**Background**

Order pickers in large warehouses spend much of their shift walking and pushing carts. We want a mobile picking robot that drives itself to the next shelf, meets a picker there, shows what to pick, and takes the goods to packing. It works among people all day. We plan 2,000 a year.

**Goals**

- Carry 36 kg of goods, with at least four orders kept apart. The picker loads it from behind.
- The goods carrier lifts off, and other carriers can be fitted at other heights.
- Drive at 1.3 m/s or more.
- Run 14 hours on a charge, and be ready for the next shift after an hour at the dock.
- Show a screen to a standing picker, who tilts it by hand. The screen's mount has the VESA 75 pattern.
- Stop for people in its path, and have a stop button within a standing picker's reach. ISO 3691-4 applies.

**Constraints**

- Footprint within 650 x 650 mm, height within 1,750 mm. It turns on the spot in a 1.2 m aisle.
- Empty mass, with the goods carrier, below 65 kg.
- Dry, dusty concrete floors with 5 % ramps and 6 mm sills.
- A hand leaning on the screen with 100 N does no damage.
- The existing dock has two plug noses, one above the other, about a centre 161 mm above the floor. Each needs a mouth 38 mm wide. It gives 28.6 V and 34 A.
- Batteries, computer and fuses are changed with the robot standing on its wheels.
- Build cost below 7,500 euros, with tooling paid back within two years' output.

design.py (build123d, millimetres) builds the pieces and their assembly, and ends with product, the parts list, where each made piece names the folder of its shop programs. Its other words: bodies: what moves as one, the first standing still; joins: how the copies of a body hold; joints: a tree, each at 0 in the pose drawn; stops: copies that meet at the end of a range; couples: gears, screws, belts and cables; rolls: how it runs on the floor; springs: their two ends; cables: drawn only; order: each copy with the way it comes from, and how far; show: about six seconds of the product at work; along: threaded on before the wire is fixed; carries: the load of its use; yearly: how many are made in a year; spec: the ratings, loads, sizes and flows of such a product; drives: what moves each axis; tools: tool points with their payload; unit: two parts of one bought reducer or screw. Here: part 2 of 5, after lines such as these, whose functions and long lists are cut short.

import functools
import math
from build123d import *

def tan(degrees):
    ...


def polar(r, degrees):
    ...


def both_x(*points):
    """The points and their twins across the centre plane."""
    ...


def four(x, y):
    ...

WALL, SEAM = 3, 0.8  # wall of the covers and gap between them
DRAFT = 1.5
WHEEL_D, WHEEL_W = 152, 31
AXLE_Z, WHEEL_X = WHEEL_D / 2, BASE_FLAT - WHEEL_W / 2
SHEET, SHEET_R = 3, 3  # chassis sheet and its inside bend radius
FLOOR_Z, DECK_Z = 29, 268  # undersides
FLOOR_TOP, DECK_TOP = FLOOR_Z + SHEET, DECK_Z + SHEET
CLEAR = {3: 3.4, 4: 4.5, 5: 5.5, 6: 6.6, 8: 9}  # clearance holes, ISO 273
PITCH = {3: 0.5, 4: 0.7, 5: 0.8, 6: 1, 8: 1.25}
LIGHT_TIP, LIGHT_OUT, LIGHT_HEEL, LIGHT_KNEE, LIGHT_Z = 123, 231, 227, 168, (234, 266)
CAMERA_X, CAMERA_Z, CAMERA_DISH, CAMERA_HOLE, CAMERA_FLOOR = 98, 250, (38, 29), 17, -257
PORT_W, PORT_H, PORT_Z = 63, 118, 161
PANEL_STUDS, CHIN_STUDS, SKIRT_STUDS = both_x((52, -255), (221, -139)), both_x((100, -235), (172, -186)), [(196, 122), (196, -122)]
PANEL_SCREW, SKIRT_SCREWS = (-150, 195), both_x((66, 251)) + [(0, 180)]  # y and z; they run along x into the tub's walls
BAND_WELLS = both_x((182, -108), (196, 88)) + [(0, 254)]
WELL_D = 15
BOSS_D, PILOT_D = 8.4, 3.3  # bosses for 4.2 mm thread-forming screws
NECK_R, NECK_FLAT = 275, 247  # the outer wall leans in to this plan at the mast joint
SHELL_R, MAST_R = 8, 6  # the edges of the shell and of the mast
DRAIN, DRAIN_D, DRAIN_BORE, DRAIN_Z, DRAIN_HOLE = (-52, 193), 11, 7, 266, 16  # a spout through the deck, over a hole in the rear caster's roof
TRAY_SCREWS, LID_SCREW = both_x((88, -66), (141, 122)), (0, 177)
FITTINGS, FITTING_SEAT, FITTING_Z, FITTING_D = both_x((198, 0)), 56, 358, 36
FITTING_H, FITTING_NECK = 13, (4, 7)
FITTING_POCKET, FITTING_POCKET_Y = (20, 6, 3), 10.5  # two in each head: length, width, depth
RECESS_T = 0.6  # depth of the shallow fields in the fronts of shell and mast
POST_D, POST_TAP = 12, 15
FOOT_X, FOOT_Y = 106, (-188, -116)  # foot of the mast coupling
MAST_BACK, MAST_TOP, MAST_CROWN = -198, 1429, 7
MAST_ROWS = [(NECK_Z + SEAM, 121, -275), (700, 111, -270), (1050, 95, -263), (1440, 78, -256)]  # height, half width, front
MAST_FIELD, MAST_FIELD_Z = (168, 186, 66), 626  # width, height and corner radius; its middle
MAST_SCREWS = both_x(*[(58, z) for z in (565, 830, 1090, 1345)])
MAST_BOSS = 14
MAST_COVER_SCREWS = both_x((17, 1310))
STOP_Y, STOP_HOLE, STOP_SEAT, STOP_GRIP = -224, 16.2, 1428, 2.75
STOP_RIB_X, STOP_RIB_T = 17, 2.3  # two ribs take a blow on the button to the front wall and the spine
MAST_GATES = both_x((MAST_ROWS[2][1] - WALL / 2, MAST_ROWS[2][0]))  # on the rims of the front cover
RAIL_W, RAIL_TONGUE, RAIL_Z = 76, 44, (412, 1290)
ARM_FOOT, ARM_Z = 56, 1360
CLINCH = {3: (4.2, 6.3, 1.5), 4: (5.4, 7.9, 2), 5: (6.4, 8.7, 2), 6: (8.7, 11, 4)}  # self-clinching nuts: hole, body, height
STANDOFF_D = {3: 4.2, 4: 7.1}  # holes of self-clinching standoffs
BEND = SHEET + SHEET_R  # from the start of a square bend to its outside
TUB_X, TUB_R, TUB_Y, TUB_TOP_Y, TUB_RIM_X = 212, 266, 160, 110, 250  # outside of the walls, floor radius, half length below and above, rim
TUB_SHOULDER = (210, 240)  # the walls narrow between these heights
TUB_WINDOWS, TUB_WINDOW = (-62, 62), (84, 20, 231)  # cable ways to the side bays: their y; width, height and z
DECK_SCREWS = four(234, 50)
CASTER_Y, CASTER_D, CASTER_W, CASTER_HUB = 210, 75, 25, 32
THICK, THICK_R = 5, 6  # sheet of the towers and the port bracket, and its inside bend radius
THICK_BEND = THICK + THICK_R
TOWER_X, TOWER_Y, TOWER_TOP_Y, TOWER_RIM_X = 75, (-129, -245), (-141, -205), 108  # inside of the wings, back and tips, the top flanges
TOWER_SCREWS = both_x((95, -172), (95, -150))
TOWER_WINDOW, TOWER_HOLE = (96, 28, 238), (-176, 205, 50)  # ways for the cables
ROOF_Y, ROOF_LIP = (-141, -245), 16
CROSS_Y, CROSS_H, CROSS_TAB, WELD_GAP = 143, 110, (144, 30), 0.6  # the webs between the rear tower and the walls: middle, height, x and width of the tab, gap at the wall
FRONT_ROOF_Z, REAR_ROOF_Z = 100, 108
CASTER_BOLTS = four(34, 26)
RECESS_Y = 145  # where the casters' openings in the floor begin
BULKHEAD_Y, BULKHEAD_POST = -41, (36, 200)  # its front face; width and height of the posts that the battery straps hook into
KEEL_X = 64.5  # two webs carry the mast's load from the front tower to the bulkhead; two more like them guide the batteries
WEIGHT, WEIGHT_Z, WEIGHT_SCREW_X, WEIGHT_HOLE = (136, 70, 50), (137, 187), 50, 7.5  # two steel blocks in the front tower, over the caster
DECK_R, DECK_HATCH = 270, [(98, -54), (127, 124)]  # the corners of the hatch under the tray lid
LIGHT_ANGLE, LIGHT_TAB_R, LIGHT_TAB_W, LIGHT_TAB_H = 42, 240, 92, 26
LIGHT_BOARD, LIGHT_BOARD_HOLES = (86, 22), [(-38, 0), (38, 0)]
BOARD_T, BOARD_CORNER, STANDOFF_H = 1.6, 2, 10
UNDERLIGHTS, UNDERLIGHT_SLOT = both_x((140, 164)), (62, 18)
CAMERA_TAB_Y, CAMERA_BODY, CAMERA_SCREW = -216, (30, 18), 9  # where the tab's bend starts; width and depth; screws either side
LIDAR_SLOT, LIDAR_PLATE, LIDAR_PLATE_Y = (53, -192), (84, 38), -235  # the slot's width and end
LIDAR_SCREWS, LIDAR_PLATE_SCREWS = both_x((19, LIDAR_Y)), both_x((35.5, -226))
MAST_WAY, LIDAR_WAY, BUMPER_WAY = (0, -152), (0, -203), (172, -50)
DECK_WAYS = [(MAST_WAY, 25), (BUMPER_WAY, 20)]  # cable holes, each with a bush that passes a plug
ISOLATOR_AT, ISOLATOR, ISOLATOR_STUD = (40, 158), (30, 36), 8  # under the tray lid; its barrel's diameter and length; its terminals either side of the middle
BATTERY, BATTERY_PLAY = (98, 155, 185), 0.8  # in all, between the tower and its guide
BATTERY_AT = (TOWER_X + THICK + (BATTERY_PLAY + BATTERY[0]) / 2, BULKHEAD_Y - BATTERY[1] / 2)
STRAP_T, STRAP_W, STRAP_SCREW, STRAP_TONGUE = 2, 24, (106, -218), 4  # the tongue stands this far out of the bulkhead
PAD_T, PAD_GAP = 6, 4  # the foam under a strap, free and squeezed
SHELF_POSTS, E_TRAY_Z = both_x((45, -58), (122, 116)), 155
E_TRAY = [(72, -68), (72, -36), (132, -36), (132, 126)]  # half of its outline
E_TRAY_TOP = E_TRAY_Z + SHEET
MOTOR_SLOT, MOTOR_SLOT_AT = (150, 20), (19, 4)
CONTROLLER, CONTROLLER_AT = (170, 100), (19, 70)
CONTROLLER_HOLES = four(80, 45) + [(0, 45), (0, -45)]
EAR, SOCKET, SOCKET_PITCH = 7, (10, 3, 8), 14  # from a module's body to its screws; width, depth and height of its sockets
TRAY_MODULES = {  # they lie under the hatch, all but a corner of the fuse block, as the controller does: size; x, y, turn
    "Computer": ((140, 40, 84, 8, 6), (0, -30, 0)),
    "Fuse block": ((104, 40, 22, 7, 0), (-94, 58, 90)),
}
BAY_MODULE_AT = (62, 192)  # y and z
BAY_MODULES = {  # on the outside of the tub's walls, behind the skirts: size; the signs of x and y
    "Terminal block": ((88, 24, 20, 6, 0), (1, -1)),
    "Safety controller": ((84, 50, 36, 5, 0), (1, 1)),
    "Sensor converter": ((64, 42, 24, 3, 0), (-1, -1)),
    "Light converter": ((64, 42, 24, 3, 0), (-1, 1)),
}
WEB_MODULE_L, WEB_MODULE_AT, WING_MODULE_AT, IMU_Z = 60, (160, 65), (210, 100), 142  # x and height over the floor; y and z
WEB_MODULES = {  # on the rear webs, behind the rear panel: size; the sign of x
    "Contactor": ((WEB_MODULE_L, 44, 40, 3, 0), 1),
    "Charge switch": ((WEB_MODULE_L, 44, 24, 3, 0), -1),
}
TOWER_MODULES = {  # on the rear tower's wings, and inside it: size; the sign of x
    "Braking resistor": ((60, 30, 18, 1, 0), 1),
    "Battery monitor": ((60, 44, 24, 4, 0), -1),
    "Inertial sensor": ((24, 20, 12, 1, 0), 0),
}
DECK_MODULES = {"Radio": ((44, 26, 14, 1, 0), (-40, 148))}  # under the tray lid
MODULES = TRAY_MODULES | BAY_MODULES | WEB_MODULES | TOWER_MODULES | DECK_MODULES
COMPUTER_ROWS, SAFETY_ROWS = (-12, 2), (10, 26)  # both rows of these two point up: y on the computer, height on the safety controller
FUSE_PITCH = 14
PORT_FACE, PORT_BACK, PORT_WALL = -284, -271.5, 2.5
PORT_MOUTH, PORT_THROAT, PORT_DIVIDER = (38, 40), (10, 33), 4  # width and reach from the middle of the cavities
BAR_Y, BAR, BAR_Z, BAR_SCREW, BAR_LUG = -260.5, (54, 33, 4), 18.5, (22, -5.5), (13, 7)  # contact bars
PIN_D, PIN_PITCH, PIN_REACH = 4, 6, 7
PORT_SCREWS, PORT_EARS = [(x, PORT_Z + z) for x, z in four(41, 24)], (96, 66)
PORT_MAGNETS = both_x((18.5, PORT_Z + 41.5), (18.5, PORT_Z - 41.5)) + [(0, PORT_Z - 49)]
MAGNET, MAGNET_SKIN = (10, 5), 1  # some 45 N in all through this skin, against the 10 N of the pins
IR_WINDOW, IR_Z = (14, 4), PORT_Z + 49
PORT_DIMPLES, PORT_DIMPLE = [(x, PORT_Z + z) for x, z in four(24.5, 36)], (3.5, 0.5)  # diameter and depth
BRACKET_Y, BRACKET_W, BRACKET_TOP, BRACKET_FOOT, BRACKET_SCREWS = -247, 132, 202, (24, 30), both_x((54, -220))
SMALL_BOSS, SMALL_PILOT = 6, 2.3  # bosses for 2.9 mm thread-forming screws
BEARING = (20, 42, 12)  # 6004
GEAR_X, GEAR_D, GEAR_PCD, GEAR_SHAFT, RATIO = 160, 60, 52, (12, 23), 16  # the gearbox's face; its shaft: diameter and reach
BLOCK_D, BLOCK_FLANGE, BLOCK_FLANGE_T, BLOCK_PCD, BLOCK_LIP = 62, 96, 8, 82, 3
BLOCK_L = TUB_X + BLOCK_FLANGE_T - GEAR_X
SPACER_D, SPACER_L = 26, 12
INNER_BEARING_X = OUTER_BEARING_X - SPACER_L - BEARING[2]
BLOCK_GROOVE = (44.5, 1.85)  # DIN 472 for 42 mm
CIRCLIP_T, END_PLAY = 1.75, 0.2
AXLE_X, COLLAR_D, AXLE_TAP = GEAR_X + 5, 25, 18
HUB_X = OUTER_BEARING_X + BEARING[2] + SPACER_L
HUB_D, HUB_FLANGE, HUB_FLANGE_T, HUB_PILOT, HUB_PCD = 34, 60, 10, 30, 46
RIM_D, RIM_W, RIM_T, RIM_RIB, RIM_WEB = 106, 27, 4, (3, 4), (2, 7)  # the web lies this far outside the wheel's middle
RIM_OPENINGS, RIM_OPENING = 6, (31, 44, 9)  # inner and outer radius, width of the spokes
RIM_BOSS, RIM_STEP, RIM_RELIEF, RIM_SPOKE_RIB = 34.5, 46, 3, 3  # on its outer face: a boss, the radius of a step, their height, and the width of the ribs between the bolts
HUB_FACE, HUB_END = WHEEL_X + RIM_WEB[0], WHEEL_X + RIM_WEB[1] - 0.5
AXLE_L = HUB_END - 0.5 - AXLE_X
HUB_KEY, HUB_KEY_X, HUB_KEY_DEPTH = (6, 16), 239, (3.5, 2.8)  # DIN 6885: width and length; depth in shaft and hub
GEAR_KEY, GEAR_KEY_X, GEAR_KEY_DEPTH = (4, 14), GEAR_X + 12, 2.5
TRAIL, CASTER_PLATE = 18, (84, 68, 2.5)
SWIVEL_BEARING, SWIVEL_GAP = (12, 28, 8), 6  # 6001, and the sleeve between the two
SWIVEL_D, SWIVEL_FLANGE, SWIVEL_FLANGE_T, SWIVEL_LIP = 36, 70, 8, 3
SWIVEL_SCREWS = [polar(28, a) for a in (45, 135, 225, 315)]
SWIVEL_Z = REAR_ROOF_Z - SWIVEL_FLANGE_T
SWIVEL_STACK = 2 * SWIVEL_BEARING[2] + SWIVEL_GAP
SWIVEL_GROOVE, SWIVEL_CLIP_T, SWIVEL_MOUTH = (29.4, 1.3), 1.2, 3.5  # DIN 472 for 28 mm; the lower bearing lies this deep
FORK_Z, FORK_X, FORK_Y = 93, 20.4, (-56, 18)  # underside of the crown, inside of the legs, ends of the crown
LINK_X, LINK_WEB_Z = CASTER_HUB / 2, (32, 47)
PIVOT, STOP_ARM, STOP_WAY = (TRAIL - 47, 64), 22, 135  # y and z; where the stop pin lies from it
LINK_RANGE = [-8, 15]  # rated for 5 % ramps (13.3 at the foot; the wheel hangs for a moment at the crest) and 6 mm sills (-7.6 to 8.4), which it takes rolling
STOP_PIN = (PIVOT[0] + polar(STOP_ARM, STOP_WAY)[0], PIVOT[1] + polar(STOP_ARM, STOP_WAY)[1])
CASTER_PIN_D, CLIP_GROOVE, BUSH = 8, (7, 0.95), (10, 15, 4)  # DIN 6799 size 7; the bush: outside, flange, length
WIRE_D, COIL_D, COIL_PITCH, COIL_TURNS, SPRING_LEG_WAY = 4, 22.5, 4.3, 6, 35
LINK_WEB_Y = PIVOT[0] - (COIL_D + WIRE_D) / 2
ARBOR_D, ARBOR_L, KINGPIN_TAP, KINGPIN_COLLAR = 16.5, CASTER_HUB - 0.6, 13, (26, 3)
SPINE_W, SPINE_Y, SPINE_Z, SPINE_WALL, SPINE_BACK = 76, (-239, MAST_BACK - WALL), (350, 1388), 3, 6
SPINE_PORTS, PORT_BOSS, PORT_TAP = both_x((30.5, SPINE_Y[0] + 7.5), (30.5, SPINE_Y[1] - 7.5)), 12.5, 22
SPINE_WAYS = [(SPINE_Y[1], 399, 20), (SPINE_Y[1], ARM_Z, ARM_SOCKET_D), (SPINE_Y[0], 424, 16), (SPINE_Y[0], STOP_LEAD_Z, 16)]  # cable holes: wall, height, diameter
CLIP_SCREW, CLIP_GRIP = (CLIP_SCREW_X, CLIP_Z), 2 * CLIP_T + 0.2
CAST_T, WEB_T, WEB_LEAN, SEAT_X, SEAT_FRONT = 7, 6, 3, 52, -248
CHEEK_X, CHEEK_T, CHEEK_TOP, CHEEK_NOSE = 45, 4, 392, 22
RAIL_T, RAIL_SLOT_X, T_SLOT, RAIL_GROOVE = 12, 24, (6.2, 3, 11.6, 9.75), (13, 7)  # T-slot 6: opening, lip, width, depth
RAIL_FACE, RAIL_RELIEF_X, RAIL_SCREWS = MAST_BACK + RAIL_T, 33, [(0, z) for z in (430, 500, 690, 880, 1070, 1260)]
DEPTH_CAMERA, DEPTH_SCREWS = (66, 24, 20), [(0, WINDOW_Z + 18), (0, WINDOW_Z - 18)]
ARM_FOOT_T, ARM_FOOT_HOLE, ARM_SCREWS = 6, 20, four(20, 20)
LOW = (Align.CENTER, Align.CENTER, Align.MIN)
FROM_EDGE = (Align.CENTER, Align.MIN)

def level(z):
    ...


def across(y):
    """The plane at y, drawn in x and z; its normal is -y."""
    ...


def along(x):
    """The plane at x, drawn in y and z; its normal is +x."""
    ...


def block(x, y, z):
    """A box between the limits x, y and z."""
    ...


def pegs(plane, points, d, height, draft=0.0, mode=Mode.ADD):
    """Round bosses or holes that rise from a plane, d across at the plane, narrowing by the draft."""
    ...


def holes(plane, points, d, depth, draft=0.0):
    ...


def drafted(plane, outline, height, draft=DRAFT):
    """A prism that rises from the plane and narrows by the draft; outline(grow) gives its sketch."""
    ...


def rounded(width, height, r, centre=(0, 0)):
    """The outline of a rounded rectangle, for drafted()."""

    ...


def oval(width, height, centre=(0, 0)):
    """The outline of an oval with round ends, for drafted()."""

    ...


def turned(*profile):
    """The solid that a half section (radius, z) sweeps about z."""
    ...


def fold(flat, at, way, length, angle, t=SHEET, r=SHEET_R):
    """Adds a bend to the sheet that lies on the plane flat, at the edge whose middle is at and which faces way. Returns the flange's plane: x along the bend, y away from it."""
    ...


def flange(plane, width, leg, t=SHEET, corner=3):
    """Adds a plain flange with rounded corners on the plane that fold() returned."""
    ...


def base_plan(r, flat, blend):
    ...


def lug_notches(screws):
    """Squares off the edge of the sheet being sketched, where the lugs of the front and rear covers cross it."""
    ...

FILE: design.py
def mast_front_at(x, z):
    """Where the outside of the front cover lies in y."""
    (z0, _, y0), (z1, _, y1) = next(pair for pair in zip(MAST_ROWS, MAST_ROWS[1:]) if z <= pair[1][0])
    return y0 + (y1 - y0) * (z - z0) / (z1 - z0) + NECK_R - math.sqrt(NECK_R**2 - x**2)


@functools.cache
def mast(inset=0.0):
    """The mast's body, or what lies that far inside it: a bowed front between flat flanks, under a crowned top. It runs on past the back."""
    back, wires = MAST_BACK + 6, []
    for z, half, front in MAST_ROWS:
        with BuildSketch() as section:
            with Locations((0, front + NECK_R)):
                Circle(NECK_R - inset)
            near, far = half - inset + 6 * tan(DRAFT), half - inset - 90 * tan(DRAFT)
            Polygon((near, back), (-near, back), (-far, back - 96), (far, back - 96), align=None, mode=Mode.INTERSECT)
            fillet(section.vertices().group_by(Axis.Y)[0], MAST_R - inset)
        wires.append((level(z - inset * (z == MAST_ROWS[0][0])) * section.sketch).face().outer_wire())
    crown = MAST_ROWS[-1][1] ** 2 / (2 * MAST_CROWN)
    roof = Solid.make_cone(crown - inset, crown - inset - 100 * tan(1), 100, Plane((0, back + 1, MAST_TOP - crown), x_dir=(0, 0, -1), z_dir=(0, -1, 0)))
    with BuildPart() as body:
        add(Solid.make_loft(wires))
        add(block((-130, 130), (-290, back + 0.5), (MAST_TOP - 40, MAST_TOP + 40)) - roof, mode=Mode.SUBTRACT)
    return body.part


def stop_seat():
    """What the top slide forms: the stop button's hole and its flat seat."""
    return Solid.make_cylinder(STOP_HOLE / 2, 40, Plane((0, STOP_Y, STOP_SEAT - 6))) + Solid.make_cone(13, 15, 34, Plane((0, STOP_Y, STOP_SEAT)))


def mast_boss_end(x, z):
    return round(mast_front_at(x, z) + WALL + MAST_BOSS)


def make_mast_front_cover():
    with BuildPart() as cover:
        add(mast() & block((-130, 130), (-300, MAST_BACK - WALL), (0, 1500)))
        add(mast(WALL), mode=Mode.SUBTRACT)
        for at in both_x((STOP_RIB_X, SPINE_Z[1] + 31)):
            add(drafted(across(MAST_BACK - 62), rounded(STOP_RIB_T, 60, 0.8, at), WALL - 61, 0.5) & mast(WALL / 2))
        add(stop_seat(), mode=Mode.SUBTRACT)
        add(drafted(across(-280), rounded(*MAST_FIELD, (0, MAST_FIELD_Z)), -30, 3) - mast(RECESS_T), mode=Mode.SUBTRACT)
        for x, z in MAST_SCREWS:
            end = across(mast_boss_end(x, z))
            pegs(end, [(x, z)], BOSS_D - 0.4, MAST_BOSS + 1.5, -1)
            holes(end, [(x, z)], PILOT_D, MAST_BOSS - 1, 0.5)
    return cover.part


def make_mast_rear_cover():
    inside = MAST_BACK - WALL
    with BuildPart() as cover:
        add(mast() & block((-130, 130), (inside, MAST_BACK), (0, 1500)))
        for x, z in MAST_SCREWS:
            reach = MAST_BACK - mast_boss_end(x, z)
            pegs(across(MAST_BACK - 1), [(x, z)], WELL_D + 2.5, reach - 1, 1)
            holes(across(MAST_BACK), [(x, z)], WELL_D - 2.5, reach - WALL, 1)
            holes(across(MAST_BACK), [(x, z)], CLEAR[4] + 0.3, reach)
        with BuildSketch(across(MAST_BACK)):
            with Locations((0, (RAIL_Z[0] + RAIL_Z[1]) / 2)):
                RectangleRounded(RAIL_TONGUE + 2, RAIL_Z[1] - RAIL_Z[0] + 4, 1)
            with Locations((0, ARM_Z)):
                RectangleRounded(ARM_FOOT + 2, ARM_FOOT + 2, 5)
        extrude(amount=WALL, mode=Mode.SUBTRACT)
        holes(across(MAST_BACK), MAST_COVER_SCREWS, CLEAR[4] + 0.5, WALL)
        holes(across(inside), MAST_GATES, 9, -0.6, 10)  # room for what is left of the front cover's gates
    return cover.part


def module_size(name):
    return MODULES[name][0]


def module_seat(name):
    """The plane that a module stands on. On an upright wall its far side is the upper one, on a wing the front one."""
    where = MODULES[name][1]
    if name in TRAY_MODULES:
        return Plane((*where[:2], E_TRAY_TOP), x_dir=(*polar(1, where[2]), 0))
    if name in DECK_MODULES:
        return Plane((*where, DECK_TOP))
    if name in BAY_MODULES:
        side, end = where
        return Plane((side * TUB_X, end * BAY_MODULE_AT[0], BAY_MODULE_AT[1]), x_dir=(0, side, 0), z_dir=(side, 0, 0))
    if name in WEB_MODULES:
        return Plane((where * WEB_MODULE_AT[0], CROSS_Y + SHEET / 2, FLOOR_TOP + WEB_MODULE_AT[1]), x_dir=(-1, 0, 0), z_dir=(0, 1, 0))
    if where:
        return Plane((where * (TOWER_X + THICK), *WING_MODULE_AT), x_dir=(0, 0, where), z_dir=(where, 0, 0))
    return Plane((0, THICK - TOWER_Y[0], IMU_Z), x_dir=(-1, 0, 0), z_dir=(0, 1, 0))


def ears(name):
    """Where the two screws of a module lie on its seat."""
    length, *_, shift = module_size(name)
    return both_x((length / 2 + EAR, shift))


def sockets(name):
    """The floors of a module's two rows of sockets, as planes whose normals point out. Most have a row in their near side and one in their far side."""
    _, width, height, count, _ = module_size(name)
    rows = {"Computer": [((y, height), (0, 0, 1)) for y in COMPUTER_ROWS], "Safety controller": [((width / 2, z), (0, 1, 0)) for z in SAFETY_ROWS]}
    usual = [((side * width / 2, min(10, height / 2)), (0, side, 0)) for side in (-1, 1)]
    return [[Plane(((k - (count - 1) / 2) * SOCKET_PITCH, *at), x_dir=(1, 0, 0), z_dir=out).offset(-SOCKET[1]) for k in range(count)] for at, out in rows.get(name, usual)]


def module_holes(names, t=SHEET):
    """The seats of the nuts for these modules, in the sheet that they stand on."""
    for name in names:
        holes(module_seat(name), ears(name), CLINCH[4][0], -t)


def fuse_seats():
    return [(k * FUSE_PITCH, 0) for k in (-1, 0, 1)]


def weight_screws():
    """In x and z."""
    return both_x(*[(WEIGHT_SCREW_X, z) for z in WEIGHT_Z])


def half_turn(points):
    """The points at the front and their twins at the rear."""
    return points + [(-x, -y) for x, y in points]


def shifted(points, by):
    return [(x + by[0], y + by[1]) for x, y in points]


def floor_studs():
    return half_turn(CHIN_STUDS) + half_turn(SKIRT_STUDS)


def panel_screws():
    """In y and z, on either wall of the tub."""
    return both_x(PANEL_SCREW)


def bay_webs():
    """The middles of the keel webs and of the batteries' guides."""
    guide = BATTERY_AT[0] + (BATTERY[0] + BATTERY_PLAY + SHEET) / 2
    return both_x(*[(x, (TOWER_Y[0] + BULKHEAD_Y) / 2) for x in (KEEL_X, guide)])


def make_chassis_tub():
    edge, rise = TUB_X - BEND, DECK_Z - FLOOR_Z - 2 * BEND
    with BuildPart() as tub:
        with BuildSketch(level(FLOOR_Z)):
            with BuildLine():
                for way in (1, -1):
                    Line((way * edge, -TUB_Y), (way * edge, TUB_Y))
                    ThreePointArc((-edge, way * TUB_Y), (0, way * TUB_R), (edge, way * TUB_Y))
            make_face()
            with Locations((0, RECESS_Y + 100), (0, -RECESS_Y - 100)):  # the casters' recesses
                RectangleRounded(2 * TOWER_X - 10, 200, 36, mode=Mode.SUBTRACT)
            lug_notches(CHIN_STUDS)
            with Locations(*both_x((CROSS_TAB[0], CROSS_Y), (CROSS_TAB[0], BULKHEAD_Y + SHEET / 2)), *[Location(at, 90) for at in bay_webs()]):
                Rectangle(CROSS_TAB[1] + 0.5, SHEET + 0.5, mode=Mode.SUBTRACT)
            with Locations(*UNDERLIGHTS):
                RectangleRounded(*UNDERLIGHT_SLOT, 3, mode=Mode.SUBTRACT)
            with GridLocations(60, 0, 4, 1):  # air for the motors
                SlotOverall(48, 12, rotation=90, mode=Mode.SUBTRACT)
        extrude(amount=SHEET)
        for way in (0, 180):
            wall = fold(level(FLOOR_Z), polar(edge, way), way, 2 * TUB_Y, 90)
            low = FLOOR_Z + BEND
            with BuildSketch(wall):
                half = [(TUB_Y, 0), (TUB_Y, TUB_SHOULDER[0] - low), (TUB_TOP_Y, TUB_SHOULDER[1] - low), (TUB_TOP_Y, rise)]
                Polygon(*half, *[(-y, z) for y, z in half[::-1]], align=None)
                with Locations((0, AXLE_Z - low)):
                    Circle(BLOCK_D / 2 + 0.2, mode=Mode.SUBTRACT)
                    with PolarLocations(BLOCK_PCD / 2, 4, 45):
                        Circle(CLINCH[6][0] / 2, mode=Mode.SUBTRACT)
                with Locations(*[(y, TUB_WINDOW[2] - low) for y in TUB_WINDOWS]):
                    RectangleRounded(*TUB_WINDOW[:2], 8, mode=Mode.SUBTRACT)
                with Locations(*shifted(panel_screws() + SKIRT_SCREWS, (0, -low))):
                    Circle(CLINCH[4][0] / 2, mode=Mode.SUBTRACT)
            extrude(amount=SHEET)
            flange(fold(wall, (0, rise), 90, 2 * TUB_TOP_Y, -90), 2 * TUB_TOP_Y, TUB_RIM_X - TUB_X - SHEET_R)
        holes(level(DECK_Z), DECK_SCREWS, CLINCH[4][0], -SHEET)
        module_holes(BAY_MODULES)
        holes(level(FLOOR_Z), both_x(STRAP_SCREW), CLINCH[4][0], SHEET)
        holes(level(FLOOR_Z), SHELF_POSTS, CLEAR[6], SHEET)
        holes(level(FLOOR_Z), floor_studs() + [p for at in UNDERLIGHTS for p in shifted(LIGHT_BOARD_HOLES, at)], STANDOFF_D[3], SHEET)
    return tub.part


def tower_seat(name):
    """A module's seat as it lies on the tower, which is drawn at the front."""
    return Plane(Rot(0, 0, 180) * module_seat(name).location)


def make_caster_tower():
    back, edge, top = across(TOWER_Y[0]), TOWER_X - THICK_R, DECK_Z - THICK_BEND
    root, height = TOWER_Y[0] - THICK_BEND, top - THICK - FLOOR_TOP
    middle = FLOOR_TOP + height / 2
    with BuildPart() as tower:
        with BuildSketch(back):
            with Locations((0, middle)):
                Rectangle(2 * edge, height)
            with Locations((0, DECK_Z)):  # this edge carries the deck under the heel of the mast coupling
                Rectangle(2 * (edge - SHEET), 2 * THICK_BEND, align=(Align.CENTER, Align.MAX))
            with Locations(*weight_screws()):  # used on the front tower only
                Circle(CLINCH[6][0] / 2, mode=Mode.SUBTRACT)
            with Locations((0, TOWER_WINDOW[2])):
                RectangleRounded(*TOWER_WINDOW[:2], 10, mode=Mode.SUBTRACT)
        extrude(amount=THICK)
        for way in (0, 180):
            wing = fold(back, (polar(edge, way)[0], middle), way, height, 90, THICK, THICK_R)
            spot = lambda y, z: tuple(wing.to_local_coords(Vector(wing.origin.X, y, z)))[:2]
            corners = [(root, FLOOR_TOP), (TOWER_Y[1], FLOOR_TOP), (TOWER_Y[1], 140), (TOWER_TOP_Y[1], top - 25), (TOWER_TOP_Y[1], top), (TOWER_TOP_Y[0], top), (TOWER_TOP_Y[0], top - THICK), (root, top - THICK)]
            with BuildSketch(wing):
                Polygon(*[spot(*p) for p in corners], align=None)
                with Locations(spot(*TOWER_HOLE[:2])):
                    Circle(TOWER_HOLE[2] / 2, mode=Mode.SUBTRACT)
            extrude(amount=THICK, dir=wing.z_dir)
            at, length = spot(sum(TOWER_TOP_Y) / 2, top), TOWER_TOP_Y[0] - TOWER_TOP_Y[1]
            flange(fold(wing, at, 0 if at[0] > 0 else 180, length, -90, THICK, THICK_R), length, TOWER_RIM_X - TOWER_X - THICK_BEND, THICK)
        holes(level(DECK_Z), TOWER_SCREWS, CLINCH[6][0], -THICK)
        for name in TOWER_MODULES:  # used on the rear tower only
            holes(tower_seat(name), ears(name), CLINCH[4][0], -THICK)
    return tower.part


def make_chassis_web():
    """It ties the rear tower to a wall. Drawn in x and in the height over the floor."""
    inner, outer = TOWER_X + THICK, TUB_X - SHEET - WELD_GAP
    with BuildPart() as web:
        with BuildSketch() as outline:
            Polygon((inner, 0), (outer, 0), (outer, CROSS_H), (inner, CROSS_H), align=None)
            chamfer(outline.vertices().group_by(Axis.Y)[0], 8)  # clear of the wall's bend and the tower's bead
            with Locations((CROSS_TAB[0], 0)):
                Rectangle(CROSS_TAB[1], 2 * SHEET - 1)
            with Locations(*shifted(ears("Contactor"), WEB_MODULE_AT)):
                Circle(CLINCH[4][0] / 2, mode=Mode.SUBTRACT)
        extrude(amount=SHEET / 2, both=True)
    return web.part


def make_bulkhead():
    """It carries the mast's load to the walls, and the batteries stand against it. Drawn in x and in the height over the floor."""
    with BuildPart() as bulkhead:
        with BuildSketch() as outline:
            Rectangle(2 * (TUB_X - SHEET - WELD_GAP), CROSS_H, align=FROM_EDGE)
            chamfer(outline.vertices().group_by(Axis.Y)[0], 8)  # clear of the walls' bends
            with Locations(*both_x((CROSS_TAB[0], 0))):
                Rectangle(CROSS_TAB[1], 2 * SHEET - 1)
            with Locations(*both_x((STRAP_SCREW[0], 0))):
                RectangleRounded(*BULKHEAD_POST, 4, align=FROM_EDGE)
                with Locations((0, BATTERY[2] + PAD_GAP + STRAP_T)):
                    Rectangle(STRAP_W + 1, 2 * STRAP_T, align=(Align.CENTER, Align.MAX), mode=Mode.SUBTRACT)
        extrude(amount=SHEET / 2, both=True)
    return bulkhead.part


def make_bay_web():
    """Drawn in y and in the height over the floor."""
    with BuildPart() as web:
        with BuildSketch() as outline:
            Rectangle(BULKHEAD_Y - TOWER_Y[0], CROSS_H, align=FROM_EDGE)
            chamfer(outline.vertices().group_by(Axis.Y)[0], 8)  # clear of the beads along the floor
            Rectangle(CROSS_TAB[1], 2 * SHEET - 1)
        extrude(amount=SHEET / 2, both=True)
    return web.part


def make_counterweight():
    with BuildPart() as weight:
        Box(*WEIGHT)
        holes(across(WEIGHT[1] / 2), both_x((WEIGHT_SCREW_X, 0)), WEIGHT_HOLE, WEIGHT[1])
    return weight.part


def roof():
    """The roof of a caster's recess, about the swivel axis."""
    edge, length, middle = TOWER_X - BEND, ROOF_Y[0] - ROOF_Y[1], sum(ROOF_Y) / 2 + CASTER_Y
    with BuildPart() as part:
        with BuildSketch(), Locations((0, middle)):
            Rectangle(2 * edge, length)
        extrude(amount=SHEET)
        for way in (0, 180):
            flange(fold(Plane.XY, (polar(edge, way)[0], middle), way, length, 90), length, ROOF_LIP)
    return part.part


def make_front_caster_roof():
    with BuildPart() as part:
        add(roof())
        holes(Plane.XY, CASTER_BOLTS, CLINCH[6][0], SHEET)
        holes(Plane.XY, shifted(BRACKET_SCREWS, (0, CASTER_Y)), CLINCH[4][0], SHEET)
    return part.part


def make_rear_caster_roof():
    with BuildPart() as part:
        add(roof())
        holes(Plane.XY, [(0, 0)], SWIVEL_D + 0.4, SHEET)
        holes(Plane.XY, SWIVEL_SCREWS, CLEAR[6], SHEET)
        holes(Plane.XY, [(-DRAIN[0], CASTER_Y - DRAIN[1])], DRAIN_HOLE, SHEET)
    return part.part


def light_ways():
    return [90 * way + side * LIGHT_ANGLE for way in (-1, 1) for side in (1, -1)]


def light_tab(way):
    """The inner face of a light's tab at the height of the light; its normal points out."""
    return Plane((*polar(LIGHT_TAB_R + SHEET_R, way), sum(LIGHT_Z) / 2 - 1), x_dir=(*polar(1, way + 90), 0), z_dir=(*polar(1, way), 0))


def camera_screws():
    return both_x((CAMERA_X - CAMERA_SCREW, CAMERA_Z - 3), (CAMERA_X + CAMERA_SCREW, CAMERA_Z - 3))


def make_deck():
    flat, relief, camera_w = level(DECK_Z), SHEET, CAMERA_BODY[0] + 2
    with BuildPart() as deck:
        with BuildSketch(flat):
            add(base_plan(DECK_R, TUB_RIM_X, 60))
            for way in light_ways():
                with Locations(Location(polar(LIGHT_TAB_R - relief, way), way)):
                    Rectangle(60, LIGHT_TAB_W + 2 * relief, align=(Align.MIN, Align.CENTER), mode=Mode.SUBTRACT)
            with Locations(*both_x((CAMERA_X + 15, CAMERA_TAB_Y + relief))):
                Rectangle(camera_w + 2 * relief + 30, 80, align=(Align.CENTER, Align.MAX), mode=Mode.SUBTRACT)
            lug_notches(PANEL_STUDS)
            with Locations((0, LIDAR_SLOT[1])):
                RectangleRounded(LIDAR_SLOT[0], 100, 6, align=(Align.CENTER, Align.MAX), mode=Mode.SUBTRACT)
            for way in light_ways():  # the roots of the tabs
                with Locations(Location(polar(LIGHT_TAB_R, way), way)):
                    Rectangle(20, LIGHT_TAB_W, align=(Align.MAX, Align.CENTER))
            with Locations(*both_x((CAMERA_X, CAMERA_TAB_Y))):
                Rectangle(camera_w, 10, align=FROM_EDGE)
            with BuildSketch(mode=Mode.PRIVATE) as hatch:
                Polygon(*DECK_HATCH, *[(-x, y) for x, y in DECK_HATCH[::-1]], align=None)
                fillet(hatch.vertices(), 12)
            add(hatch.sketch, mode=Mode.SUBTRACT)
        extrude(amount=SHEET)
        for way in light_ways():
            flange(fold(flat, polar(LIGHT_TAB_R, way), way, LIGHT_TAB_W, -90), LIGHT_TAB_W, LIGHT_TAB_H)
            holes(light_tab(way), LIGHT_BOARD_HOLES, STANDOFF_D[3], SHEET)
        for at in both_x((CAMERA_X, CAMERA_TAB_Y)):
            flange(fold(flat, at, -90, camera_w, -90), camera_w, LIGHT_TAB_H)
        holes(across(CAMERA_TAB_Y - SHEET_R), camera_screws(), CLEAR[3], SHEET)
        holes(flat, BAND_WELLS + LIDAR_PLATE_SCREWS, CLINCH[4][0], SHEET)
        module_holes(DECK_MODULES)
        holes(flat, half_turn(PANEL_STUDS), STANDOFF_D[3], SHEET)
        holes(flat, TRAY_SCREWS + [LID_SCREW], STANDOFF_D[4], SHEET)
        holes(flat, DECK_SCREWS, CLEAR[4] + 1, SHEET)
        holes(flat, half_turn(TOWER_SCREWS), CLEAR[6] + 1, SHEET)
        holes(flat, FITTINGS, CLEAR[6], SHEET)
        for at, d in [*DECK_WAYS, (DRAIN, DRAIN_HOLE), (ISOLATOR_AT, ISOLATOR[0] + 0.4)]:
            holes(flat, [at], d, SHEET)
    return deck.part


def make_lidar_plate():
    with BuildPart() as plate:
        with BuildSketch(), Locations((0, LIDAR_PLATE_Y)):
            RectangleRounded(*LIDAR_PLATE, 4)
        extrude(amount=SHEET)
        holes(Plane.XY, LIDAR_SCREWS, CLEAR[3], SHEET)
        holes(Plane.XY, LIDAR_PLATE_SCREWS, CLEAR[4] + 1, SHEET)
    return plate.part


def make_electronics_tray():
    flat = level(E_TRAY_Z)
    with BuildPart() as tray:
        with BuildSketch(flat) as outline:
            Polygon(*E_TRAY, *[(-x, y) for x, y in E_TRAY[::-1]], align=None)
            fillet(outline.vertices(), 6)
            with Locations(MOTOR_SLOT_AT):
                RectangleRounded(*MOTOR_SLOT, 8, mode=Mode.SUBTRACT)
        extrude(amount=SHEET)
        holes(flat, SHELF_POSTS, CLEAR[6] + 0.4, SHEET)
        module_holes(TRAY_MODULES)
        holes(flat, shifted(CONTROLLER_HOLES, CONTROLLER_AT), STANDOFF_D[3], SHEET)
    return tray.part


def post(length):
    """A round post, tapped M6 at both ends."""
    with BuildPart() as part:
        Cylinder(POST_D / 2, length, align=LOW)
        chamfer(part.edges().filter_by(GeomType.CIRCLE), 0.5)
        add(tapped(6, POST_TAP).moved(Location((0, 0, length))), mode=Mode.SUBTRACT)
        add(tapped(6, POST_TAP).rotate(Axis.X, 180), mode=Mode.SUBTRACT)
    return part.part


def tapped(d, depth):
    """A blind tapped hole down from z = 0, with its tap drill's point."""
    core, floor = (d - PITCH[d]) / 2, -depth - 3 * PITCH[d]
    return turned((0, 0), (d / 2, 0), (d / 2, -depth), (core, -depth), (core, floor), (0, floor - core * tan(31)))


def make_tray_post():
    return post(E_TRAY_Z - FLOOR_TOP)


def make_fitting_post():
    return post(FITTING_Z - WALL - DECK_TOP)


def make_round_fitting():
    r, (low, high) = FITTING_D / 2, FITTING_NECK
    with BuildPart() as fitting:
        add(turned((CLEAR[6] / 2, 0), (r + 3, 0), (r + 3, 2), (r - 3, low), (r - 3, high), (r, high), (r, FITTING_H - 1), (r - 1, FITTING_H), (6, FITTING_H), (6, high), (CLEAR[6] / 2, high)))
        with BuildSketch(level(FITTING_H)), Locations((0, FITTING_POCKET_Y), (0, -FITTING_POCKET_Y)):
            SlotOverall(*FITTING_POCKET[:2])
        extrude(amount=-FITTING_POCKET[2], mode=Mode.SUBTRACT)
    return fitting.part


def make_battery_strap():
    """Its tongue hooks into the bulkhead, and its foot is screwed to the floor in front of the battery. Drawn about the middle of the battery's underside."""
    t, height = STRAP_T, BATTERY[2] + PAD_GAP
    edge, top, screw = t - (BATTERY[1] + BATTERY_PLAY) / 2, level(height), STRAP_SCREW[1] - BATTERY_AT[1]
    with BuildPart() as strap:
        with BuildSketch(top) as outline:
            with Locations((0, edge)):
                Rectangle(STRAP_W, BATTERY[1] / 2 + SHEET + STRAP_TONGUE - edge, align=FROM_EDGE)
            chamfer(outline.vertices().group_by(Axis.Y)[-1], STRAP_TONGUE - 1)
        extrude(amount=t)
        leg = fold(top, (0, edge), -90, STRAP_W, -90, t, t)
        with BuildSketch(leg):
            Rectangle(STRAP_W, height - 3 * t, align=FROM_EDGE)
        extrude(amount=t)
        flange(fold(leg, (0, height - 3 * t), 90, STRAP_W, 90, t, t), STRAP_W, edge - 3 * t - screw + 8, t)
        holes(Plane.XY, [(0, screw)], CLEAR[4] + 1, t)
    return strap.part


def make_battery_pad():
    with BuildPart() as pad:
        with BuildSketch():
            RectangleRounded(STRAP_W, BATTERY[1] - 20, 2)
        extrude(amount=PAD_T)
    return pad.part

def port_cavity(way, grow):
    """The upper (way 1) or lower cavity, which follows the nose of the dock's plug; grow gives its outside."""
    wires = []
    for share, depth in ((1, 0), (0.42, 0.35), (0, 1)):
        width, reach = (a + (b - a) * share + 2 * grow for a, b in zip(PORT_THROAT, PORT_MOUTH))
        reach, near = reach - grow, PORT_DIVIDER / 2 + 0.4 * depth - grow * 1.2
        with BuildSketch() as section:
            with Locations((0, PORT_Z + way * (reach + near) / 2)):
                Rectangle(width, reach - near)
            ends = section.vertices().group_by(Axis.Y)[::way]
            fillet(ends[-1], 0.46 * width)
            fillet(section.vertices().group_by(Axis.Y)[::way][0], 1.5)
        wires.append((across(PORT_FACE + (BAR_Y - PORT_FACE) * depth) * section.sketch).face().outer_wire())
    return Solid.make_loft(wires)


def bar_place(way):
    return Location((0, BAR_Y, PORT_Z), (0, 0 if way > 0 else 180, 0)) * Location((0, 0, BAR_Z), (90, 0, 0)) * Pos(0, 0, -BAR[2])


def bar_screws():
    return four(BAR_SCREW[0], BAR_Z + BAR_SCREW[1])


def make_charge_port_body():
    back, bar_bosses = across(PORT_BACK), shifted(bar_screws(), (0, PORT_Z))
    with BuildPart() as port:
        add(drafted(back, oval(PORT_W, PORT_H, (0, PORT_Z)), PORT_BACK - PORT_FACE))
        fillet(port.edges().group_by(Axis.Y)[0], 1.5)
        add(drafted(back, rounded(*PORT_EARS, 8, (0, PORT_Z)), PORT_WALL))
        add(drafted(back, oval(PORT_W - 2 * PORT_WALL, PORT_H - 2 * PORT_WALL, (0, PORT_Z)), PORT_BACK - PORT_FACE - PORT_WALL), mode=Mode.SUBTRACT)
        for way in (1, -1):
            add(port_cavity(way, PORT_WALL - 0.5))
        pegs(across(PORT_FACE + 1), bar_bosses, SMALL_BOSS + 0.5, PORT_FACE + 1 - BAR_Y, 0.6)
        pegs(back, PORT_SCREWS, BOSS_D + 0.4, PORT_BACK - BRACKET_Y, 0.6)
        for way in (1, -1):
            add(port_cavity(way, 0), mode=Mode.SUBTRACT)
        holes(across(PORT_FACE + PORT_WALL), PORT_MAGNETS, MAGNET[0] + 0.4, PORT_WALL - MAGNET_SKIN, 2)
        holes(across(PORT_FACE), PORT_DIMPLES, PORT_DIMPLE[0], -PORT_DIMPLE[1], 20)
        holes(across(BAR_Y), bar_bosses, SMALL_PILOT + 0.1, 19, 0.5)
        holes(across(BRACKET_Y), PORT_SCREWS, PILOT_D + 0.1, BRACKET_Y - PORT_BACK, 0.5)
        extrude(across(PORT_FACE) * rounded(*IR_WINDOW, 1, (0, IR_Z))(0.1), amount=PORT_WALL, dir=(0, 1, 0), mode=Mode.SUBTRACT)
    return port.part


def bar_pins():
    return [(0, k * PIN_PITCH - 0.8) for k in range(-2, 3)]


def make_contact_bar():
    with BuildPart() as bar:
        with BuildSketch():
            RectangleRounded(*BAR[:2], 3)
        extrude(amount=BAR[2])
        holes(Plane.XY, bar_pins(), PIN_D - 1, BAR[2])
        holes(Plane.XY, both_x(BAR_SCREW), CLEAR[3], BAR[2])
        holes(Plane.XY, [BAR_LUG], 4, BAR[2])
    return bar.part


def make_port_bracket():
    """An arch round the contact bars, on two feet."""
    upright, low, half, (foot, toe) = across(BRACKET_Y + THICK), FRONT_ROOF_Z + SHEET + THICK_BEND, BRACKET_W / 2, BRACKET_FOOT
    leg = [(PORT_EARS[0] / 2 + 2, BRACKET_TOP + 8), (half, low + 16), (half, low), (half - foot, low), (half - foot, low + 4), (BAR[0] / 2 + 3, low + 14), (BAR[0] / 2 + 3, BRACKET_TOP)]
    with BuildPart() as bracket:
        with BuildSketch(upright) as arch:
            Polygon(*leg, *[(-x, z) for x, z in leg[::-1]], align=None)
            fillet(arch.vertices().filter_by(lambda v: v.Y > PORT_Z), 4)
        extrude(amount=THICK)
        for at in both_x((half - foot / 2, low)):
            flange(fold(upright, at, -90, foot, -90, THICK, THICK_R), foot, toe, THICK)
        holes(level(low - THICK_BEND), BRACKET_SCREWS, CLEAR[4] + 0.5, THICK)
        holes(upright, PORT_SCREWS, CLEAR[4] + 0.5, THICK)
    return bracket.part


def circuit_board(size, screws):
    with BuildPart() as board:
        with BuildSketch():
            RectangleRounded(*size, BOARD_CORNER)
        extrude(amount=BOARD_T)
        holes(Plane.XY, screws, 3.2, BOARD_T)
    return board.part


def make_motor_controller_board():
    return circuit_board(CONTROLLER, CONTROLLER_HOLES)


def make_light_board():
    return circuit_board(LIGHT_BOARD, LIGHT_BOARD_HOLES)


def keyway(width, length, z, floor, reach=20):
    """A keyway with round ends along z, on the +x side of a shaft."""
    with BuildPart() as way:
        with BuildSketch(along(floor)), Locations((0, z)):
            SlotOverall(length, width, rotation=90)
        extrude(amount=reach)
    return way.part


def gear_taps():
    return [polar(GEAR_PCD / 2, a) for a in range(0, 360, 90)]


def block_bolts():
    return [polar(BLOCK_PCD / 2, a) for a in range(45, 360, 90)]


def make_bearing_block():
    bore, flange_z, seat = BEARING[1] / 2, BLOCK_L - BLOCK_FLANGE_T, BLOCK_L - BLOCK_LIP
    groove = INNER_BEARING_X - GEAR_X - END_PLAY
    with BuildPart() as part:
        add(turned((bore + 0.5, 0), (BLOCK_D / 2 - 0.8, 0), (BLOCK_D / 2, 0.8), (BLOCK_D / 2, flange_z), (BLOCK_FLANGE / 2, flange_z), (BLOCK_FLANGE / 2, BLOCK_L - 0.8), (BLOCK_FLANGE / 2 - 0.8, BLOCK_L),
                   (bore - 3, BLOCK_L), (bore - 3, seat), (bore, seat), (bore, 0.5)))
        pegs(level(groove), [(0, 0)], BLOCK_GROOVE[0], -BLOCK_GROOVE[1], mode=Mode.SUBTRACT)
        holes(Plane.XY, gear_taps(), CLEAR[5], BLOCK_L)
        holes(level(flange_z), block_bolts(), CLEAR[6], BLOCK_FLANGE_T)
    return part.part


def make_axle():
    r, collar, socket = BEARING[0] / 2, INNER_BEARING_X - AXLE_X, GEAR_X + GEAR_SHAFT[1] + 3 - AXLE_X
    bore = GEAR_SHAFT[0] / 2
    with BuildPart() as axle:
        add(turned((0, socket + bore * tan(31)), (bore, socket), (bore, 0.5), (bore + 0.5, 0), (COLLAR_D / 2 - 0.5, 0), (COLLAR_D / 2, 0.5), (COLLAR_D / 2, collar), (r, collar), (r, AXLE_L - 0.8), (r - 0.8, AXLE_L), (0, AXLE_L)))
        add(tapped(8, AXLE_TAP).moved(Location((0, 0, AXLE_L))), mode=Mode.SUBTRACT)
        add(keyway(*HUB_KEY, HUB_KEY_X - AXLE_X, r - HUB_KEY_DEPTH[0]), mode=Mode.SUBTRACT)
        add(keyway(GEAR_KEY[0], 2 * (GEAR_KEY_X + GEAR_KEY[1] / 2 + 0.5 - AXLE_X), 0, bore - 1), mode=Mode.SUBTRACT)  # open to the end, for the gearbox's key
    return axle.part


def sleeve(bore, outside, length):
    with BuildPart() as part:
        Cylinder(outside / 2, length, align=LOW)
        Cylinder(bore / 2, length, align=LOW, mode=Mode.SUBTRACT)
    return part.part


def make_axle_spacer():
    return sleeve(BEARING[0] + 0.2, SPACER_D, SPACER_L)


def wheel_bolts():
    return [polar(HUB_PCD / 2, a) for a in (60, 180, 300)]


def make_wheel_hub():
    bore, face, end = BEARING[0] / 2 + 0.01, HUB_FACE - HUB_X, HUB_END - HUB_X
    pilot = HUB_PILOT / 2 - 0.02
    with BuildPart() as hub:
        add(turned((bore, 0.5), (bore + 0.5, 0), (HUB_D / 2, 0), (HUB_D / 2, face - HUB_FLANGE_T), (HUB_FLANGE / 2, face - HUB_FLANGE_T), (HUB_FLANGE / 2, face), (pilot, face), (pilot, end - 0.5), (pilot - 0.5, end), (bore, end)))
        add(block((0, BEARING[0] / 2 + HUB_KEY_DEPTH[1]), (-HUB_KEY[0] / 2, HUB_KEY[0] / 2), (0, end)), mode=Mode.SUBTRACT)
        holes(level(face), wheel_bolts(), 6, -HUB_FLANGE_T)
    return hub.part


def rim_opening(grow):
    """One of the openings between the spokes."""
    inner, outer, spoke = RIM_OPENING
    with BuildSketch() as opening:
        Circle(outer + grow)
        Circle(inner - grow, mode=Mode.SUBTRACT)
        root = (spoke / 2 - grow) / math.sin(math.pi / RIM_OPENINGS)
        Polygon((root, 0), (root + 60, -60 * tan(180 / RIM_OPENINGS)), (root + 60, 60 * tan(180 / RIM_OPENINGS)), align=None, mode=Mode.INTERSECT)
        fillet(opening.vertices().filter_by(lambda v: abs(v.Y) > 1), 4 + grow)
    return opening.sketch


def rim_outside():
    """The half section of the rim's outside, which the tyre is moulded on; the rib keys the two."""
    r, half, (rise, rib) = RIM_D / 2, RIM_W / 2, RIM_RIB
    side = [(r - 0.4, half), (r, rib / 2 + 0.6), (r + 0.6, rib / 2), (r + rise, rib / 2)]
    return [*side, *[(x, -z) for x, z in side[::-1]]]


@functools.cache
def rim_blank():
    """The wheel rim as it is cast."""
    inside, half, top, lean = RIM_D / 2 - RIM_T, RIM_W / 2, RIM_WEB[1] + RIM_RELIEF, RIM_RELIEF * tan(5)
    with BuildPart() as rim:
        with BuildSketch(Plane.XZ) as section:
            face = [(0, top), (RIM_BOSS / 2 - lean, top), (RIM_BOSS / 2, RIM_WEB[1]), (RIM_STEP, RIM_WEB[1]), (RIM_STEP + lean, top), (inside + 0.2, top)]
            Polygon(*face, (inside + 0.5, half), *rim_outside(), (inside + 0.8, -half), (inside, RIM_WEB[0]), (0, RIM_WEB[0]), align=None)
            fillet(section.vertices().filter_by(lambda v: abs(v.X - inside) < 0.01), 2)
            fillet(section.vertices().filter_by(lambda v: abs(v.X - inside - 0.2) < 0.01), 1)
        revolve(axis=Axis.Z)
        rib = drafted(level(RIM_WEB[1]), rounded(RIM_STEP + 1 - HUB_PILOT / 2, RIM_SPOKE_RIB, 0.5, ((RIM_STEP + 1 + HUB_PILOT / 2) / 2, 0)), RIM_RELIEF, 5)
        for k in range(len(wheel_bolts())):
            add(rib.rotate(Axis.Z, k * 360 / len(wheel_bolts())))
        fillet(rim.faces().filter_by(Plane.XY).filter_by_position(Axis.Z, RIM_WEB[1] - 0.1, RIM_WEB[1] + 0.1).edges(), 0.5)
        for k in range(RIM_OPENINGS):
            add(drafted(level(RIM_WEB[1]), rim_opening, RIM_WEB[0] - RIM_WEB[1], 4).rotate(Axis.Z, (k + 0.5) * 360 / RIM_OPENINGS), mode=Mode.SUBTRACT)
        holes(level(top), [(0, 0)], HUB_PILOT - 0.4, RIM_WEB[0] - top, 2)
    return rim.part


def make_wheel_rim():
    with BuildPart() as rim:
        add(rim_blank())
        holes(Plane.XY, [(0, 0)], HUB_PILOT, RIM_W)
        holes(Plane.XY, wheel_bolts(), CLEAR[6], RIM_W)
    return rim.part


def make_tyre():
    seat, half, crown = rim_outside(), WHEEL_W / 2, WHEEL_D / 2
    with BuildPart() as tyre:
        with BuildSketch(Plane.XZ):
            with BuildLine():
                Polyline((crown - half, half), (seat[0][0] + 2, half - 0.6), *seat, (seat[0][0] + 2, 0.6 - half), (crown - half, -half))
                ThreePointArc((crown - half, -half), (crown, 0), (crown - half, half))
            make_face()
        revolve(axis=Axis.Z)
    return tyre.part


def make_swivel_housing():
    bore, seat = SWIVEL_BEARING[1] / 2 - 0.01, SWIVEL_MOUTH + SWIVEL_STACK
    top, rim = seat + SWIVEL_LIP, SWIVEL_FLANGE / 2
    with BuildPart() as housing:
        add(turned((bore + 0.5, 0), (rim - 0.5, 0), (rim, 0.5), (rim, SWIVEL_FLANGE_T), (SWIVEL_D / 2, SWIVEL_FLANGE_T), (SWIVEL_D / 2, top - 0.8), (SWIVEL_D / 2 - 0.8, top), (bore - 2, top), (bore - 2, seat), (bore, seat), (bore, 0.5)))
        pegs(level(SWIVEL_MOUTH - END_PLAY), [(0, 0)], SWIVEL_GROOVE[0], -SWIVEL_GROOVE[1], mode=Mode.SUBTRACT)
        holes(Plane.XY, SWIVEL_SCREWS, 6, SWIVEL_FLANGE_T)
    return housing.part


def make_kingpin():
    r, seat = SWIVEL_BEARING[0] / 2, SWIVEL_Z + SWIVEL_MOUTH - FORK_Z
    top, collar, neck = seat + SWIVEL_STACK - 0.5, KINGPIN_COLLAR[0] / 2, SHEET + KINGPIN_COLLAR[1]
    with BuildPart() as pin:
        add(turned((0, 0), (r - 0.5, 0), (r - 0.1, 0.4), (r - 0.1, SHEET), (collar, SHEET), (collar, neck), (8.5, neck), (8.5, seat), (r, seat), (r, top - 0.5), (r - 0.5, top), (0, top)))
        add(tapped(6, KINGPIN_TAP).moved(Location((0, 0, top))), mode=Mode.SUBTRACT)
    return pin.part


def make_swivel_spacer():
    return sleeve(SWIVEL_BEARING[0] + 0.2, 16, SWIVEL_GAP)


def make_caster_fork():
    crown, edge, length, top = level(FORK_Z), FORK_X - SHEET_R, FORK_Y[1] - FORK_Y[0], FORK_Z - SHEET_R
    with BuildPart() as fork:
        with BuildSketch(crown), Locations((0, sum(FORK_Y) / 2)):
            Rectangle(2 * edge, length)
        extrude(amount=SHEET)
        for side, way in ((1, 0), (-1, 180)):
            fold(crown, (side * edge, sum(FORK_Y) / 2), way, length, -90)
            with BuildSketch(along(side * FORK_X)) as leg:
                Polygon((FORK_Y[0], top), (FORK_Y[0], top - 18), (PIVOT[0] - 7, PIVOT[1] - 12), (PIVOT[0] + 10, PIVOT[1] - 12), (FORK_Y[1], top - 10), (FORK_Y[1], top), align=None)
                fillet(leg.vertices().group_by(Axis.Y)[0], 9)
                with Locations(PIVOT, STOP_PIN):
                    Circle(CASTER_PIN_D / 2, mode=Mode.SUBTRACT)
            extrude(amount=SHEET, dir=(side, 0, 0))
        holes(crown, [(0, 0)], SWIVEL_BEARING[0], SHEET)
    return fork.part


def make_link_cheek():
    """One side of the sprung link, drawn in y and z."""
    front, low, wheel = LINK_WEB_Y - 2 * SHEET, LINK_WEB_Z[0] - SHEET, (TRAIL, CASTER_D / 2)
    with BuildPart() as cheek:
        with BuildSketch() as outline:
            Polygon((front, low), (wheel[0] + 13, wheel[1] - 11), (wheel[0] + 10, wheel[1] + 10), (PIVOT[0] + 8, PIVOT[1] + 14), (PIVOT[0] - 6, PIVOT[1] + 26), (PIVOT[0] - 24, PIVOT[1] + 24),
                    (PIVOT[0] - 28, PIVOT[1] + 4), (front, LINK_WEB_Z[1] + SHEET), align=None)
            fillet(outline.vertices().filter_by(lambda v: v.X > wheel[0] or v.Y > PIVOT[1]), 7)
            fillet(outline.vertices().filter_by(lambda v: v.Y < PIVOT[1] and v.X < front + 0.1), 2)
            with Locations(PIVOT):
                Circle(BUSH[0] / 2, mode=Mode.SUBTRACT)
            with Locations(wheel):
                Circle(4.2, mode=Mode.SUBTRACT)
            SlotArc(Edge.make_circle(STOP_ARM, Plane((*PIVOT, 0)), STOP_WAY - LINK_RANGE[1] + 0.5, STOP_WAY - LINK_RANGE[0] - 0.5), CASTER_PIN_D + 0.4, mode=Mode.SUBTRACT)  # its ends stop the link both ways
        extrude(amount=SHEET)
    return cheek.part


def make_link_web():
    """The bar between the cheeks, which the spring presses on."""
    with BuildPart() as web:
        with BuildSketch():
            Rectangle(2 * LINK_X, LINK_WEB_Z[1] - LINK_WEB_Z[0], align=FROM_EDGE)
        extrude(amount=SHEET)
    return web.part


def make_caster_pin():
    r, seat, (groove, width) = CASTER_PIN_D / 2 - 0.025, FORK_X + SHEET + 0.2, CLIP_GROOVE
    end = [(r, seat), (groove / 2, seat), (groove / 2, seat + width), (r, seat + width), (r, seat + width + 1.5), (r - 0.5, seat + width + 2), (0, seat + width + 2)]
    with BuildPart() as pin:
        add(turned(*[(x, -z) for x, z in end[::-1]], *end))
    return pin.part


def make_spring_arbor():
    return sleeve(CASTER_PIN_D + 0.2, ARBOR_D, ARBOR_L)


def spring_path():
    """From the tip of the leg under the fork's crown, round the coils, to the tip of the leg behind the link's web."""
    turns, r = COIL_TURNS + (90 - SPRING_LEG_WAY) / 360, COIL_D / 2
    start, way = Vector(-turns * COIL_PITCH / 2, *polar(r, 90 + SPRING_LEG_WAY)), Vector(0, *polar(1, SPRING_LEG_WAY))
    axis = Plane((start.X, 0, 0), x_dir=(0, start.Y, start.Z), z_dir=(1, 0, 0))
    coils = axis * Edge.make_helix(COIL_PITCH, turns * COIL_PITCH, r)
    upper = (FORK_Z - PIVOT[1] - start.Z - WIRE_D / 2 * way.Y) / way.Z
    return coils @ 0 + way * upper, coils, coils @ 1 - Vector(0, 0, PIVOT[1] - LINK_WEB_Z[0] - 3)


def make_caster_torsion_spring():
    first, coils, last = spring_path()
    with BuildPart() as spring:
        add(Solid.sweep(Face(Wire.make_circle(WIRE_D / 2, Plane(coils @ 0, z_dir=coils % 0))), coils, is_frenet=True))
        for root, tip in ((coils @ 0, first), (coils @ 1, last)):
            add(Solid.extrude(min(spring.faces().filter_by(GeomType.PLANE), key=lambda f: (f.center() - root).length), tip - root))
    return spring.part


def web_y(z):
    """The front of the coupling's web, which leans forward so that both halves of the die have draft."""
    return FOOT_Y[0] + 1.5 - (z - DECK_TOP) * tan(WEB_LEAN)


@functools.cache
def coupling_blank(stock=0.0):
    """The mast coupling as it is cast: a foot on the deck, a web behind the lidar, and a seat above it between two cheeks."""
    foot, seat, under = DECK_TOP - stock, SPINE_Z[0] - 0.5, SPINE_Z[0] - CAST_T
    with BuildPart() as part:
        with BuildSketch(Plane.YZ) as section:
            Polygon((web_y(foot), foot), (FOOT_Y[1], foot), (FOOT_Y[1] - 0.4, DECK_TOP + CAST_T - 0.5), (web_y(DECK_TOP + CAST_T) + WEB_T, DECK_TOP + CAST_T - 0.5), (web_y(seat) + WEB_T, seat),
                    (SEAT_FRONT + 0.4, seat), (SEAT_FRONT, under), (web_y(under), under), align=None)
            fillet(section.vertices().filter_by(lambda v: SEAT_FRONT + 9 < v.X < FOOT_Y[1] - 9 and v.Y > DECK_TOP), 2)
        extrude(amount=FOOT_X, both=True)
        with BuildSketch(Plane.XZ):
            Polygon(*[(side * x, z) for side in (1, -1) for x, z in [(FOOT_X, foot), (FOOT_X - 1, DECK_TOP + 24), (SEAT_X + 1, under - 4), (SEAT_X, seat + 1)][::side]], align=None)
        extrude(amount=300, both=True, mode=Mode.INTERSECT)
        with BuildPart(mode=Mode.PRIVATE) as cheek:
            with BuildSketch(Plane.YZ) as side:
                Polygon((SEAT_FRONT + 2, under + 3), (web_y(under) + 3, under + 3), (web_y(DECK_TOP) + 3, DECK_TOP + 3), (FOOT_Y[1] - 2, DECK_TOP + 3), (FOOT_Y[1] - 3, DECK_TOP + 14), (FOOT_Y[1] - 22, seat),
                        (web_y(under) + 12, CHEEK_TOP), (web_y(under) - 10, CHEEK_TOP), (SEAT_FRONT + 3, seat + CHEEK_NOSE), align=None)
                fillet(side.vertices().group_by(Axis.Y)[-1], 12)
            extrude(amount=CHEEK_T, both=True)
            add(drafted(level(CHEEK_TOP + 1), rounded(CHEEK_T, 600, 1), DECK_TOP - CHEEK_TOP, -0.6), mode=Mode.INTERSECT)
        with Locations(*both_x((CHEEK_X, 0))):
            add(cheek.part)
        add(drafted(level(seat), rounded(SPINE_W + 1, SPINE_Y[1] - SPINE_Y[0] + 1, 2, (0, sum(SPINE_Y) / 2)), 0.5 + stock, 10))
        holes(level(DECK_TOP + CAST_T), [MAST_WAY], 31, -CAST_T - 1, 4)
        holes(level(SPINE_Z[0] + 1), [(0, sum(SPINE_Y) / 2)], 22, -CAST_T - 2, 4)
    return part.part


def make_mast_coupling():
    with BuildPart() as part:
        add(coupling_blank())
        holes(level(DECK_TOP), TOWER_SCREWS, CLEAR[6] + 0.4, CAST_T)
        holes(level(SPINE_Z[0]), SPINE_PORTS, CLEAR[8], -CAST_T)
    return part.part


def spine_section():
    depth, front = SPINE_Y[1] - SPINE_Y[0], SPINE_Y[0]
    with BuildSketch() as room:
        with Locations((0, front + SPINE_WALL)):
            Rectangle(SPINE_W - 2 * SPINE_WALL, depth - SPINE_WALL - SPINE_BACK, align=FROM_EDGE)
        for x, y in SPINE_PORTS:
            with Locations((x + math.copysign(5, x), y + math.copysign(5, y - sum(SPINE_Y) / 2))):
                RectangleRounded(PORT_BOSS + 10, PORT_BOSS + 10, PORT_BOSS / 2, mode=Mode.SUBTRACT)
        fillet(room.vertices().filter_by(lambda v: abs(v.X) > SPINE_W / 2 - SPINE_WALL - 0.01 or v.Y < front + SPINE_WALL + 0.01), 1)
    with BuildSketch() as section:
        with Locations((0, front)):
            RectangleRounded(SPINE_W, depth, 2, align=FROM_EDGE)
        add(room.sketch, mode=Mode.SUBTRACT)
        with Locations(*SPINE_PORTS):
            Circle(3.4, mode=Mode.SUBTRACT)
    return section.sketch


def spine_taps():
    """Tapped holes in the spine's rear wall, by thread."""
    return {6: RAIL_SCREWS, 5: shifted(ARM_SCREWS, (0, ARM_Z)), 4: MAST_COVER_SCREWS}


def make_mast_spine():
    with BuildPart() as spine:
        extrude(level(SPINE_Z[0]) * spine_section(), amount=SPINE_Z[1] - SPINE_Z[0], dir=(0, 0, 1))
        holes(level(SPINE_Z[0]), SPINE_PORTS, 8, PORT_TAP)
        for d, points in spine_taps().items():
            holes(across(SPINE_Y[1]), points, d, SPINE_BACK)
        holes(across(SPINE_Y[0]), DEPTH_SCREWS, 3, -SPINE_WALL)
        holes(across(SPINE_Y[0]), [CLIP_SCREW], 4, -SPINE_WALL)
        for y, z, d in SPINE_WAYS:
            holes(across(y), [(0, z)], d, SPINE_BACK if y == SPINE_Y[1] else -SPINE_WALL)
    return spine.part


def rail_section():
    opening, lip, width, depth = T_SLOT
    with BuildSketch() as section:
        with Locations((0, MAST_BACK)):
            RectangleRounded(RAIL_W, RAIL_T, 1, align=FROM_EDGE)
        with Locations((0, SPINE_Y[1])):
            RectangleRounded(RAIL_TONGUE, 2 * WALL, 0.5, align=FROM_EDGE)
        with Locations((0, RAIL_FACE)):
            RectangleRounded(RAIL_GROOVE[0], 2 * RAIL_GROOVE[1], 0.5, mode=Mode.SUBTRACT)
        with Locations(*both_x((RAIL_RELIEF_X, MAST_BACK))):  # clears the gate marks of the rear cover
            RectangleRounded(6, 1.2, 0.5, mode=Mode.SUBTRACT)
        with Locations(*both_x((RAIL_SLOT_X, RAIL_FACE - lip))):
            Rectangle(opening, lip, align=FROM_EDGE, mode=Mode.SUBTRACT)
            RectangleRounded(width, depth - lip, 0.4, align=(Align.CENTER, Align.MAX), mode=Mode.SUBTRACT)
    return section.sketch


def make_shelf_rail():
    with BuildPart() as rail:
        extrude(level(RAIL_Z[0]) * rail_section(), amount=RAIL_Z[1] - RAIL_Z[0], dir=(0, 0, 1))
        holes(across(RAIL_FACE), RAIL_SCREWS, CLEAR[6], RAIL_T + WALL)
    return rail.part
